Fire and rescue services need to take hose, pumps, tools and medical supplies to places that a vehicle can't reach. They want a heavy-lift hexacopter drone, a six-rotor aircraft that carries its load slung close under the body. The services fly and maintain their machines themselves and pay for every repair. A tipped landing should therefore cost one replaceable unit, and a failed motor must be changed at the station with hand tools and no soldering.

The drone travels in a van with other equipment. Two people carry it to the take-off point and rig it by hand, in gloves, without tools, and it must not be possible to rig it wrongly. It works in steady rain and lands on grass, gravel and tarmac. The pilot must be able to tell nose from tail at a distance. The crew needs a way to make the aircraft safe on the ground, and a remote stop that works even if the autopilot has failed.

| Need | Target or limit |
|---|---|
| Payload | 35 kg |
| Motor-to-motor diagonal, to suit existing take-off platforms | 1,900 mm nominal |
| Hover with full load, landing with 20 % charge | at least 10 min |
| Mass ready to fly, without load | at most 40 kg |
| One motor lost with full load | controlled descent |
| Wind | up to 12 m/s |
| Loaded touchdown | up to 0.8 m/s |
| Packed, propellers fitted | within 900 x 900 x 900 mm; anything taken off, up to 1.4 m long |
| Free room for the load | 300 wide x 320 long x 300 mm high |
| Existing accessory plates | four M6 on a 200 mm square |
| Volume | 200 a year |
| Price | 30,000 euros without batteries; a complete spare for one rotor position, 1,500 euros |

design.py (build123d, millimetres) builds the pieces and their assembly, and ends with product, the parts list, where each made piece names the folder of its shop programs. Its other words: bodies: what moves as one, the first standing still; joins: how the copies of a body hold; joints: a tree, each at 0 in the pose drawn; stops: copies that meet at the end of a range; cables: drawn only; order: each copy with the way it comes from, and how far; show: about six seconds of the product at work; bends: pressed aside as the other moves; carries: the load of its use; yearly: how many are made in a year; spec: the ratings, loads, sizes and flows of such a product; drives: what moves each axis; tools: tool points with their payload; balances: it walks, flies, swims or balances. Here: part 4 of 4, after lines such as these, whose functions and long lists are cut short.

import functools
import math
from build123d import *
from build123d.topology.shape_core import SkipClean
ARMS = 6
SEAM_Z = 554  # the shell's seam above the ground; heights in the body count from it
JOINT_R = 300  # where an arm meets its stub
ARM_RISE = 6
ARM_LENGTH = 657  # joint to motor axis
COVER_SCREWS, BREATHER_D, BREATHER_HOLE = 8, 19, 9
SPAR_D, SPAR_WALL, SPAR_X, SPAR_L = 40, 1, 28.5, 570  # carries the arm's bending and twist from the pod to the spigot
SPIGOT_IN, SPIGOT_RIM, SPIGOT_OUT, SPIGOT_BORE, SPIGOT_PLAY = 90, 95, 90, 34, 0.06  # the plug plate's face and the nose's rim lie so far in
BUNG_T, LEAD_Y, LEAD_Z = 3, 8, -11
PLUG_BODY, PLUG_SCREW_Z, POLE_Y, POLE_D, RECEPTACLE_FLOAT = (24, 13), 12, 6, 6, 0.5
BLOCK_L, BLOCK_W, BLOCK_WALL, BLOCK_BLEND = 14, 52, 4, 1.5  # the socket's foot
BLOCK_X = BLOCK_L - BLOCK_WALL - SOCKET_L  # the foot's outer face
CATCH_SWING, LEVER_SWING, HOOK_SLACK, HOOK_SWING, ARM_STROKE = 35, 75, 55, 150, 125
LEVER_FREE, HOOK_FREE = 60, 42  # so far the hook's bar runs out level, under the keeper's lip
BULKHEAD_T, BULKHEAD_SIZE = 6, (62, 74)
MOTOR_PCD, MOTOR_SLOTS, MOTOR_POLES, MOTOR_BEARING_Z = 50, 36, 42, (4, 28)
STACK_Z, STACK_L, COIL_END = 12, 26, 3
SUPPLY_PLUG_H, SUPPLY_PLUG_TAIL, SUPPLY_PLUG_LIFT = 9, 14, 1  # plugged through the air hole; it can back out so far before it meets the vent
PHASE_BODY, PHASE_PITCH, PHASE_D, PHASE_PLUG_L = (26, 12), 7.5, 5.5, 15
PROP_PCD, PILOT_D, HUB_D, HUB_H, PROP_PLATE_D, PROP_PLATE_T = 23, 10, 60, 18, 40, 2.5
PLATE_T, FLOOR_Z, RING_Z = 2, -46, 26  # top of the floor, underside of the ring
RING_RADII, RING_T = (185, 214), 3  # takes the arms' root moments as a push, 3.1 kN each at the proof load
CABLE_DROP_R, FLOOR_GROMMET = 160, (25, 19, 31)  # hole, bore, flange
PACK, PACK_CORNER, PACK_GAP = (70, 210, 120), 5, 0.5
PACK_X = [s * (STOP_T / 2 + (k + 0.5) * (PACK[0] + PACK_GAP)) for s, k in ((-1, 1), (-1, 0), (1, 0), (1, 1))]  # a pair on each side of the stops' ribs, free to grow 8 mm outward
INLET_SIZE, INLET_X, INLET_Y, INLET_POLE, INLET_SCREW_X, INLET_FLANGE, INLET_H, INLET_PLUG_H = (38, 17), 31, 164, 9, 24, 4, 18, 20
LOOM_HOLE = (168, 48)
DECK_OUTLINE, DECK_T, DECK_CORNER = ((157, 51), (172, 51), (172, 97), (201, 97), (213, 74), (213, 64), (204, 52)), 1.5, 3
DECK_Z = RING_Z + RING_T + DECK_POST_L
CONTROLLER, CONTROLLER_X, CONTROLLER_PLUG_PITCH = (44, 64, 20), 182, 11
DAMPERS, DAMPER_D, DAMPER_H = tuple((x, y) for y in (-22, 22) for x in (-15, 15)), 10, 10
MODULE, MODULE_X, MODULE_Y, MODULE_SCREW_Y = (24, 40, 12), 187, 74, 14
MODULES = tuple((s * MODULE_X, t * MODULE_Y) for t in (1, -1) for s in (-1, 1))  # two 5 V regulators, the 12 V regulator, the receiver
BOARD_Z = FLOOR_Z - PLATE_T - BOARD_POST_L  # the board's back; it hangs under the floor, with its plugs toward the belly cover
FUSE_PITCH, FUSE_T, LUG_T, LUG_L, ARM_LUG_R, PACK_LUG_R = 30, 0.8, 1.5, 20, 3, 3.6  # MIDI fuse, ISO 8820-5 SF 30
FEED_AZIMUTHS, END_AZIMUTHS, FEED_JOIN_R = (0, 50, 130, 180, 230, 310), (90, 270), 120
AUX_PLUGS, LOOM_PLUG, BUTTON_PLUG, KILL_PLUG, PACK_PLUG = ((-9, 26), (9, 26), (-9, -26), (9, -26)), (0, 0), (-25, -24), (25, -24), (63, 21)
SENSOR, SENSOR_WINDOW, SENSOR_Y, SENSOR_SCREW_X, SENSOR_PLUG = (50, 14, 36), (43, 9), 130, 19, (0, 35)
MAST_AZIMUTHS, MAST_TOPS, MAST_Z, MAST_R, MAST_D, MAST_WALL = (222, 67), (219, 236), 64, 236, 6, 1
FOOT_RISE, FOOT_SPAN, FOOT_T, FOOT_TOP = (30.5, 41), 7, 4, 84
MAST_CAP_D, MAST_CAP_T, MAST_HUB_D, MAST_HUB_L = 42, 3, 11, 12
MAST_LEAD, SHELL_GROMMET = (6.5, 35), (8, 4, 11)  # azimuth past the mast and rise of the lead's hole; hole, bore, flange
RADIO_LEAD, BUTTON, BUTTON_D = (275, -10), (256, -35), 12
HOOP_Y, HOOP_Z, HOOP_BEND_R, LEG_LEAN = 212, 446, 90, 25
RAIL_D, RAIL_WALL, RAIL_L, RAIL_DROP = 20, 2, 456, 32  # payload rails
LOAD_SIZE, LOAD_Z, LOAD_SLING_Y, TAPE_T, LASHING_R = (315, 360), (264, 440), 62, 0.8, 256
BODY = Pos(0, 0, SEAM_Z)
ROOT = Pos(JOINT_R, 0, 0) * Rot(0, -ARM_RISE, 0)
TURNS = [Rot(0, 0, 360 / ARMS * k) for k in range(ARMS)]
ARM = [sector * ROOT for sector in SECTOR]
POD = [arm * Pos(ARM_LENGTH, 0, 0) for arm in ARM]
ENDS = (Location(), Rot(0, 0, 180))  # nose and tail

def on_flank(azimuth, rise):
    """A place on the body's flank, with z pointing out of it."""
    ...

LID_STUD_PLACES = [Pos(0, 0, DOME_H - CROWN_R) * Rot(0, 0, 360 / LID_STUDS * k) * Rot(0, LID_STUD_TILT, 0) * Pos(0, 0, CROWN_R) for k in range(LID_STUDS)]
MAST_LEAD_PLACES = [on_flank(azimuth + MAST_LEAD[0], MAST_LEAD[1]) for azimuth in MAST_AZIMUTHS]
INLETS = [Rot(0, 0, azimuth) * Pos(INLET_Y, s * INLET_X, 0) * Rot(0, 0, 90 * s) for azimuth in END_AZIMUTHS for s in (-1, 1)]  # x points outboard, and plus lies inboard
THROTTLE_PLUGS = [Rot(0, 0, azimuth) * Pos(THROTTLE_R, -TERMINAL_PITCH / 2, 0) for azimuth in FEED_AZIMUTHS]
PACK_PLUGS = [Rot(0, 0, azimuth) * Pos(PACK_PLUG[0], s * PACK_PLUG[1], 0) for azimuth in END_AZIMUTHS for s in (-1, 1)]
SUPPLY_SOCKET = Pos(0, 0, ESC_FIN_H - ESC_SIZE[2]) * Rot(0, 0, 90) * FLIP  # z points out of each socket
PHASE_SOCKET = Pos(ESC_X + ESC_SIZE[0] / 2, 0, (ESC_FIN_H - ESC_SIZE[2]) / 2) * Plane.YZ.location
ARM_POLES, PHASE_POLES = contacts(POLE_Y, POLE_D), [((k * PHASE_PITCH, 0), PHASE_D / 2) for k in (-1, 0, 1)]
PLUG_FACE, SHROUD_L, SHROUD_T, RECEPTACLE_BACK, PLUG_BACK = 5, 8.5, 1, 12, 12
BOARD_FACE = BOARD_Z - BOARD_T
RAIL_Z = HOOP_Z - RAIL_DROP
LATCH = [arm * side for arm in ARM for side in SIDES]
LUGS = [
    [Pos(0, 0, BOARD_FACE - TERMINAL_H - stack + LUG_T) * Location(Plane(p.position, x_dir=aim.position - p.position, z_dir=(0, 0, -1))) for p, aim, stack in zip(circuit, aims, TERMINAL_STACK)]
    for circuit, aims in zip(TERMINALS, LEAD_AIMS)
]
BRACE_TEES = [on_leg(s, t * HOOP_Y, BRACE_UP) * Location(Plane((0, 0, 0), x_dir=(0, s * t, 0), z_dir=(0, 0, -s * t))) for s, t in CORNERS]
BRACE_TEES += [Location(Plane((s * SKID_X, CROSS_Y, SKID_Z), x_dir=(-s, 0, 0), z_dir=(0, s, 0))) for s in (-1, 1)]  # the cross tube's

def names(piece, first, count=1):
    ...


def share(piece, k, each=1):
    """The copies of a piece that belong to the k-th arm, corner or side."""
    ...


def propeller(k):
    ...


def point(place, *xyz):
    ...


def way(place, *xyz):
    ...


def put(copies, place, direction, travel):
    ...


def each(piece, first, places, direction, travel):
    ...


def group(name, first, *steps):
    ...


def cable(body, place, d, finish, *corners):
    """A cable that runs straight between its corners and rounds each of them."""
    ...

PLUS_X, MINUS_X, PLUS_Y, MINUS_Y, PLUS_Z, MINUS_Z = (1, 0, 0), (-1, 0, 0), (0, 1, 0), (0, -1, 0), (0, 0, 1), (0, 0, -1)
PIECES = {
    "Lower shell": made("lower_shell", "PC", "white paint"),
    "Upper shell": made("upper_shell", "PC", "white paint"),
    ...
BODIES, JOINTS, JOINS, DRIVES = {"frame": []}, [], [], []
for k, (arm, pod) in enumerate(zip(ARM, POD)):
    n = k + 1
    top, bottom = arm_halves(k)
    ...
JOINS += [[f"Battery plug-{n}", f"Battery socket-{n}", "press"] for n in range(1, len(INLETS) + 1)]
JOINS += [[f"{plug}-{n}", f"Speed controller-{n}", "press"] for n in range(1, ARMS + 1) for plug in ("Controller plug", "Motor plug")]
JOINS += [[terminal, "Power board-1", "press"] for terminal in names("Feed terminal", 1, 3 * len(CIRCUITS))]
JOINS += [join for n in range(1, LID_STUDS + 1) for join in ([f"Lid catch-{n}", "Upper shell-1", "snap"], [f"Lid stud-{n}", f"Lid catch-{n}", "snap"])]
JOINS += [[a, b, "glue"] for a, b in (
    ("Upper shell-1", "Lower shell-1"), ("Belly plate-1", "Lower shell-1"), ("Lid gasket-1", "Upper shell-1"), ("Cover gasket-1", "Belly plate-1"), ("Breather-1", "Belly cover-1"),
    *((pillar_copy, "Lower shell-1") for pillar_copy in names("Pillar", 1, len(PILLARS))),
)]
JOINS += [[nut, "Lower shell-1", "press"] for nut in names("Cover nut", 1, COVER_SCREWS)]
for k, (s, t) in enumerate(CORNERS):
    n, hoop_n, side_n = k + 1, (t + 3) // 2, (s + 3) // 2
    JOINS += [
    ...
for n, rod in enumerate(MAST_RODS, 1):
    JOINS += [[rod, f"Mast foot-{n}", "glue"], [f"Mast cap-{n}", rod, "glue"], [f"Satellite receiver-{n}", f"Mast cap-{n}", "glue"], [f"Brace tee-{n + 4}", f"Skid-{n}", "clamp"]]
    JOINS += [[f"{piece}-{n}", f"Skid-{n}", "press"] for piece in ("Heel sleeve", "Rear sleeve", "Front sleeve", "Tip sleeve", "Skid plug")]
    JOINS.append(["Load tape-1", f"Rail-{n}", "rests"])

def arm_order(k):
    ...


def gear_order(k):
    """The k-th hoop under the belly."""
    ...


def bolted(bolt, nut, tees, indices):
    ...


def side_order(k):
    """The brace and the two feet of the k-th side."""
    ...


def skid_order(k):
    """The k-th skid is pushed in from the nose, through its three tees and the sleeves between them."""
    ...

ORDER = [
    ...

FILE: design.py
    group("belly cover", "Belly cover-1", put("Breather-1", BODY, PLUS_Z, 10)), put("@belly cover", BODY, MINUS_Z, 20), put(names("Cover screw", 1, COVER_SCREWS), BODY, MINUS_Z, 25),
    *gear_order(0), *gear_order(1), *side_order(0), *side_order(1),
    group("cross tube", "Cross tube-1", *each("Brace tee", 5, BRACE_TEES[4:], MINUS_X, 30), *bolted("Brace bolt", "Brace nut", BRACE_TEES, (4, 5))),
    put("@cross tube", BODY, MINUS_Z, 40), *skid_order(0), *skid_order(1),
    put(names("Rail", 1, 2), BODY, MINUS_Y, RAIL_L + 10), put(names("Rail screw", 1, 4), BODY, MINUS_Z, 15),
    put(names("Rail plug", 1, 2), BODY, MINUS_Y, 20), put(names("Rail plug", 3, 2), BODY, PLUS_Y, 20),
    *(step for k in range(ARMS) for step in arm_order(k)),
    # each pack has its own plug, and goes straight down through the hatch
    *(put(pack, BODY, PLUS_Z, 150) for pack in names("Battery", 1, len(PACK_X))),
    put(names("Battery plug", 1, len(INLETS)), BODY, PLUS_Z, 150),
    put("Lid-1", BODY, PLUS_Z, 170), *each("Lid stud", 1, LID_STUD_PLACES, PLUS_Z, 15),
    *(step for k, pod in enumerate(POD) for step in (
        put(f"Prop adapter-{k + 1}", pod, PLUS_Z, 40), put(propeller(k), pod, PLUS_Z, 30), put(f"Prop plate-{k + 1}", pod, PLUS_Z, 15), put(share("Prop screw", k, 4), pod, PLUS_Z, 60))),
    {"put": ["Load-1"], "path": [[0, 0, -75], [0, -500, 0]]},
    {"put": ["Load tape-1"], "in_place": "wound"},
]

RED, BLACK, GREY, CORD = "#c82018 rubber", "black rubber", "#808488 rubber", "#e6d9b0 plastic"
AWG8, AWG10, AWG12, PAIR, LEAD, MAST_CABLE, LOOM = 6.5, 5.4, 4.2, 2.4, 3, 4, 5
UPPER_RUN, LOWER_RUN = BOARD_FACE - 19, BOARD_FACE - 22  # the two levels on which thin leads pass under fuses and lugs
MODULE_Z, CONTROLLER_Z, CONTROLLER_END = DECK_Z + DECK_T + MODULE[2] / 2, DECK_Z + DECK_T + DAMPER_H + CONTROLLER[2] / 2, CONTROLLER[1] / 2 + 1
RING_RUN, INNER_LANE, OUTER_LANE = RING_Z + RING_T + 7, 194, 203  # leads are tied along the top ring in two lanes, over its screws


def along_ring(lane, start, end):
    """The corners of a lead on the top ring, between two azimuths."""
    count = math.ceil(abs(end - start) / 20)
    return [point(Rot(0, 0, start + (end - start) * k / count), lane, 0, RING_RUN) for k in range(count + 1)]


def from_module(s, t):
    """The first corners of a lead that leaves a module's outer end."""
    return [(s * MODULE_X, t * (MODULE_Y + MODULE[1] / 2 + out), MODULE_Z) for out in (0, 10)]


def to_controller(socket, t, lift=0):
    """The last corners of a lead that ends in one of the three sockets at an end of the flight controller."""
    return [(CONTROLLER_X + socket * CONTROLLER_PLUG_PITCH, t * (CONTROLLER_END + out), CONTROLLER_Z + lift) for out in (12, 0)]


# Supply rails
#   44.4 V: four twelve-cell packs side by side, 230 A in a loaded hover and 570 A for seconds. Each goes by its own 8 AWG leads and 120 A plug, a Hall sensor and a
#           100 A fuse to the power board; three carry a hover at 77 A each. A pack is dead until it is plugged in and the button says run, and balances its own cells.
#           Each arm has bolted lugs, an 80 A fuse, a 10 AWG pair and a 100 A connector: 38 A in a loaded hover, 70 A with a motor out, 94 A at full throttle.
#           A short in an arm opens that arm's fuse alone.
#   5 V, twice: a 5 A regulator each, on a 3 A fused outlet of the board, to the flight controller's two inputs. That feeds receiver, satellite receivers and sensors.
#   12 V: a 5 A regulator on a 3 A fused outlet, to the data radio. The fourth fused outlet is spare for the payload.
# Motors: the arm's leads are plugged into the controller under the bulkhead, and so are the motor's three 12 AWG phase leads; no brakes or encoders, the controller reads the back EMF.
# Throttle: flight controller, loom, power board, a twisted pair to each receptacle and on through the arm. The loom also brings both currents, the voltage and the packs' CAN bus.
# Stop, in two ways that pass by the flight controller:
#   Turning rotors are stopped from afar: the receiver's kill output shorts the six throttle lines on the power board, and a controller without pulses stops its motor.
#   The button switches the packs on the ground. Its changeover contact grounds RUN when out and STOP when in. A pack comes on only with RUN low and STOP high, and goes off
#   only with STOP low and RUN high; with both alike, as after any one short or break, it stays as it is and reports that by CAN. So no single fault cuts the power in flight,
#   and with the button unplugged no pack goes live. Each pack's two lines have diodes of their own, and the flight controller reads both and won't arm unless they say run.
#   The button's plug is the board's only one of five ways.
# Thin leads are drawn as one cable for all their cores, and without their small keyed plugs and cable ties
CABLES = []
for k, (turn, arm) in enumerate(zip(TURNS, ARM)):
    back, drop, plug_back = BLOCK_X - BLOCK_L - RECEPTACLE_BACK, (CABLE_DROP_R - JOINT_R) / math.cos(math.radians(ARM_RISE)), PLUG_BACK - SPIGOT_IN
    bung, supply, phases = SPAR_X + SPAR_L, Pos(ARM_LENGTH, 0, 0) * SUPPLY_SOCKET, Pos(ARM_LENGTH, 0, 0) * PHASE_SOCKET
    # past the bung the leads dip and spread under the controller, which leaves them the slack to draw their plug
    in_pod = [[(bung - 50, s * LEAD_Y, LEAD_Z), (bung + 7.5, s * LEAD_Y, LEAD_Z), (bung + 23.5, s * (LEAD_Y + 5), -27.5), *(point(supply, s * LEAD_Y, -SUPPLY_PLUG_TAIL - out, SUPPLY_PLUG_H / 2) for out in (5, 0))] for s in (1, -1, 0)]
    for s, lug, colour, end in zip((1, -1), LUGS[k], (RED, BLACK), in_pod):
        barrel, pole = point(lug, LUG_L, 0, ARM_LUG_R), s * POLE_Y
        CABLES += [
            cable("frame", BODY, AWG10, colour, barrel, *(point(turn, r, pole, barrel[2]) for r in (FEED_JOIN_R, CABLE_DROP_R)), *(point(turn * ROOT, x, pole, 0) for x in (drop, back))),
            cable(f"arm {k + 1}", arm, AWG10, colour, (plug_back, pole, 0), (SPIGOT_OUT, pole, 0), *end),
        ]
    throttle = THROTTLE_PLUGS[k]
    CABLES += [
        cable("frame", BODY, LEAD, GREY, *(point(throttle, 0, 0, z) for z in (BOARD_FACE - 4, UPPER_RUN)), *(point(turn, r, 0, UPPER_RUN) for r in (FEED_JOIN_R, CABLE_DROP_R)), *(point(turn * ROOT, x, 0, 0) for x in (drop, back))),
        cable(f"arm {k + 1}", arm, LEAD, GREY, (plug_back, 0, 0), (SPIGOT_OUT, 0, 0), *in_pod[2]),
        *(cable(f"arm {k + 1}", arm, AWG12, colour, *(point(phases, y, PHASE_BODY[1] / 2 + up, PHASE_PLUG_L - 4) for up in (0, 7)), (ARM_LENGTH + 41, y, BULKHEAD_T + STACK_Z - COIL_END))
          for ((y, _), _), colour in zip(PHASE_POLES, (RED, "#d8b020 rubber", BLACK))),
    ]
plug_top, inlet_under = FLOOR_Z + INLET_H + INLET_PLUG_H, FLOOR_Z - PLATE_T - INLET_FLANGE
for k, (inlet, lugs, signal_plug) in enumerate(zip(INLETS, LUGS[ARMS:], PACK_PLUGS)):
    # an inner pack and the far outer one have their leads toward the nose, the other two toward the tail
    s = (-1, 1)[k % 2]
    pack = ENDS[k // 2] * Pos(PACK_X[(2, 0)[k % 2]], PACK[1] / 2, 0)
    for x, z, d, colour in ((-INLET_POLE, 56, AWG8, RED), (0, 46, LEAD, GREY), (INLET_POLE, 36, AWG8, BLACK)):
        CABLES.append(cable("frame", BODY, d, colour, *(point(pack, -s * x, out, z) for out in (0, 28)), *(point(inlet, x, 0, level) for level in (z, plug_top))))
    for x, lug, colour in zip((-INLET_POLE, INLET_POLE), lugs, (RED, BLACK)):
        barrel = point(lug, LUG_L, 0, PACK_LUG_R)
        CABLES.append(cable("frame", BODY, AWG8, colour, *(point(inlet, x, 0, z) for z in (inlet_under, barrel[2])), barrel))
    CABLES.append(cable("frame", BODY, LEAD, GREY, *(point(inlet, 0, 0, z) for z in (inlet_under, UPPER_RUN)), *(point(signal_plug, 0, 0, z) for z in (UPPER_RUN, BOARD_FACE - 4))))
for end in ENDS:
    face = SENSOR_Y - SENSOR[1] / 2
    CABLES.append(cable("frame", BODY * end, PAIR, GREY, (0, face, BOARD_Z), (0, face - 14, BOARD_Z), (0, face - 14, UPPER_RUN), (*SENSOR_PLUG, UPPER_RUN), (*SENSOR_PLUG, BOARD_FACE - 4)))
# the three regulators' feeds, the receiver's kill line and the loom run out under the floor, and rise through it beside the packs
for (x, y), (module_x, module_y), colour in zip((*AUX_PLUGS[:3], KILL_PLUG), MODULES, (RED, RED, RED, GREY)):
    corners = ((40, 13, LOWER_RUN), (110, 13, LOWER_RUN), *((LOOM_HOLE[0] - 4, LOOM_HOLE[1] + 2, z) for z in (LOWER_RUN, FLOOR_Z + 15)), (163, 60, 15), (163, 60, MODULE_Z), (MODULE_X - MODULE[0] / 2, 60, MODULE_Z))
    CABLES.append(cable("frame", BODY, LEAD, colour, (x, y, BOARD_FACE - 6), (x, y, LOWER_RUN), *((math.copysign(a, module_x), math.copysign(b, module_y), z) for a, b, z in corners)))
# each lead has a free bow before the flight controller, which leaves its mounts soft
CABLES += [
    cable("frame", BODY, LOOM, BLACK, (*LOOM_PLUG, BOARD_FACE - 4), (*LOOM_PLUG, LOWER_RUN), (40, 7, LOWER_RUN), (115, 7, LOWER_RUN), *((LOOM_HOLE[0] + 4, LOOM_HOLE[1] - 2, z) for z in (LOWER_RUN, FLOOR_Z + 15)),
          (164, 72, 15), (164, 72, CONTROLLER_Z), *to_controller(-1, 1)),
    cable("frame", BODY, PAIR, RED, *from_module(-1, 1), *along_ring(OUTER_LANE, 140, 48), (MODULE_X + 4, 88, CONTROLLER_Z - 3), *to_controller(1, 1, -2)),
    *(cable("frame", BODY, PAIR, colour, *from_module(1, t), (*from_module(1, t)[1][:2], CONTROLLER_Z + 2), *to_controller(1, t, 2)) for t, colour in ((1, RED), (-1, GREY))),
    cable("frame", BODY, LEAD, GREY, point(on_flank(*BUTTON), 0, 0, -14), point(on_flank(*BUTTON), 0, 0, -24), (-48, -170, UPPER_RUN), (-36, -105, LOWER_RUN), (*BUTTON_PLUG, LOWER_RUN), (*BUTTON_PLUG, BOARD_FACE - 4)),
]
radio_lead = on_flank(*RADIO_LEAD)
# silicone fills the grommet beside the radio's two leads, and is not drawn
for s, colour, tail in ((1, GREY, (*along_ring(OUTER_LANE, 288, 312), (MODULE_X, -88, CONTROLLER_Z - 3), *to_controller(0, -1))), (-1, RED, (*along_ring(OUTER_LANE, 262, 220), *from_module(-1, -1)[::-1]))):
    CABLES.append(cable("frame", BODY, 2, colour, *(point(radio_lead, 0, s, z) for z in (5, -16)), point(Rot(0, 0, RADIO_LEAD[0] + s), RING_RADII[1] + 7, 0, RING_RUN), *tail))
for azimuth, top, hole, t, socket_no in zip(MAST_AZIMUTHS, MAST_TOPS, MAST_LEAD_PLACES, (-1, 1), (-1, 0)):
    mast, down = Rot(0, 0, azimuth), azimuth + MAST_LEAD[0] - 12 * t
    outside = [point(mast, *p) for p in ((MAST_R - 24, 6, top + MAST_CAP_T), (MAST_R - 24, 6, top - 14), (MAST_R - 4, 4, top - 55), (MAST_R - 4, 4, FOOT_TOP + 22))]
    inside = [point(hole, 0, 0, 16), point(hole, 0, 0, -22), *along_ring(INNER_LANE, down, 48 * t % 360), (CONTROLLER_X - 4, 88 * t, CONTROLLER_Z), *to_controller(socket_no, t)]
    CABLES.append(cable("frame", BODY, MAST_CABLE, BLACK, *outside, *inside))
# the load's lashings, over four of the stubs; one passes round the load's corner, and one outside the rear hoop
for k, x, y, past in ((0, 1, -0.62, ()), (1, 1, 0.5, ((170, 165, RAIL_Z - SEAM_Z),)), (3, -1, 0.2, ()), (4, -0.5, -1, ((-135, -HOOP_Y - 18, HOOP_Z - 8 - SEAM_Z),))):
    low = Vector(x * (LOAD_SIZE[0] / 2 + 4), y * (LOAD_SIZE[1] / 2 + 4), LOAD_Z[0] + 4 - SEAM_Z)
    loop = [point(TURNS[k], LASHING_R, *p) for p in ((41, -34), (41, 20), (19, 43), (-19, 43), (-41, 20), (-41, -34))]
    CABLES.append(cable("frame", BODY, 3.5, CORD, low, *past, *loop, point(TURNS[k], LASHING_R, -14, -66), *(Vector(*p) + Vector(-6, 0, 0) for p in past), low + Vector(0, 0, 20)))
CATCHES, LEVERS, HOOKS, SOCKETS, ROTORS = ([joint["name"] for joint in JOINTS if word in joint["name"]] for word in ("catch", "lever", "hook", "arm", "rotor"))
SHOW = [{"move": {joint: value for joints, value in moves for joint in joints}, "seconds": 0.3} for moves in (
    ((CATCHES, CATCH_SWING),), ((LEVERS, LEVER_FREE), (HOOKS, HOOK_FREE)), ((LEVERS, LEVER_SWING), (HOOKS, HOOK_SWING)), ((SOCKETS, 60),),
    ((SOCKETS, 0),), ((LEVERS, LEVER_FREE), (HOOKS, HOOK_FREE)), ((LEVERS, 0), (HOOKS, 0)), ((CATCHES, 0),),
)]
SHOW += [{"move": dict.fromkeys(ROTORS, turns * 360), "seconds": 1.5, "steady": True} for turns in (1, 4, 10)]

product = {
    "name": "Heavy-lift hexacopter, 1900 mm",
    "yearly": 200,
    "pieces": PIECES,
    "bodies": BODIES,
    "joins": JOINS,
    "joints": JOINTS,
    "stops": [{"joint": f"arm {k + 1}", "at": 0, "between": [f"Spigot-{k + 1}", f"Socket-{k + 1}"]} for k in range(ARMS)],
    "bends": [[f"Latch hook-{n}", f"Keeper-{n}"] for n in range(1, len(LATCH) + 1)],
    "drives": DRIVES,
    "tools": [{"on": "Rail-1", "at": [0, 0, RAIL_Z], "payload_kg": 35}],
    "balances": True,
    "cables": CABLES,
    "order": ORDER,
    "show": SHOW,
    "carries": [{"on": ["Rail-1", "Rail-2"], "newtons": 343}],
    "spec": {
        "grams": 30000, "volts": 44.4, "watts": 10000,
        # an arm's proof load: one and a half times the 210 N that its rotor gives at full throttle
        "loads": [{"on": "Bulkhead-1", "newtons": 320, "way": way(POD[0], *PLUS_Z), "at": point(POD[0], 0, 0, BULKHEAD_T)}],
        "mates": [["Bulkhead-1", f"PCD {MOTOR_PCD}"], ["Prop adapter-1", f"PCD {PROP_PCD}"], ["Pillar-9", "M6"]],
    },
}
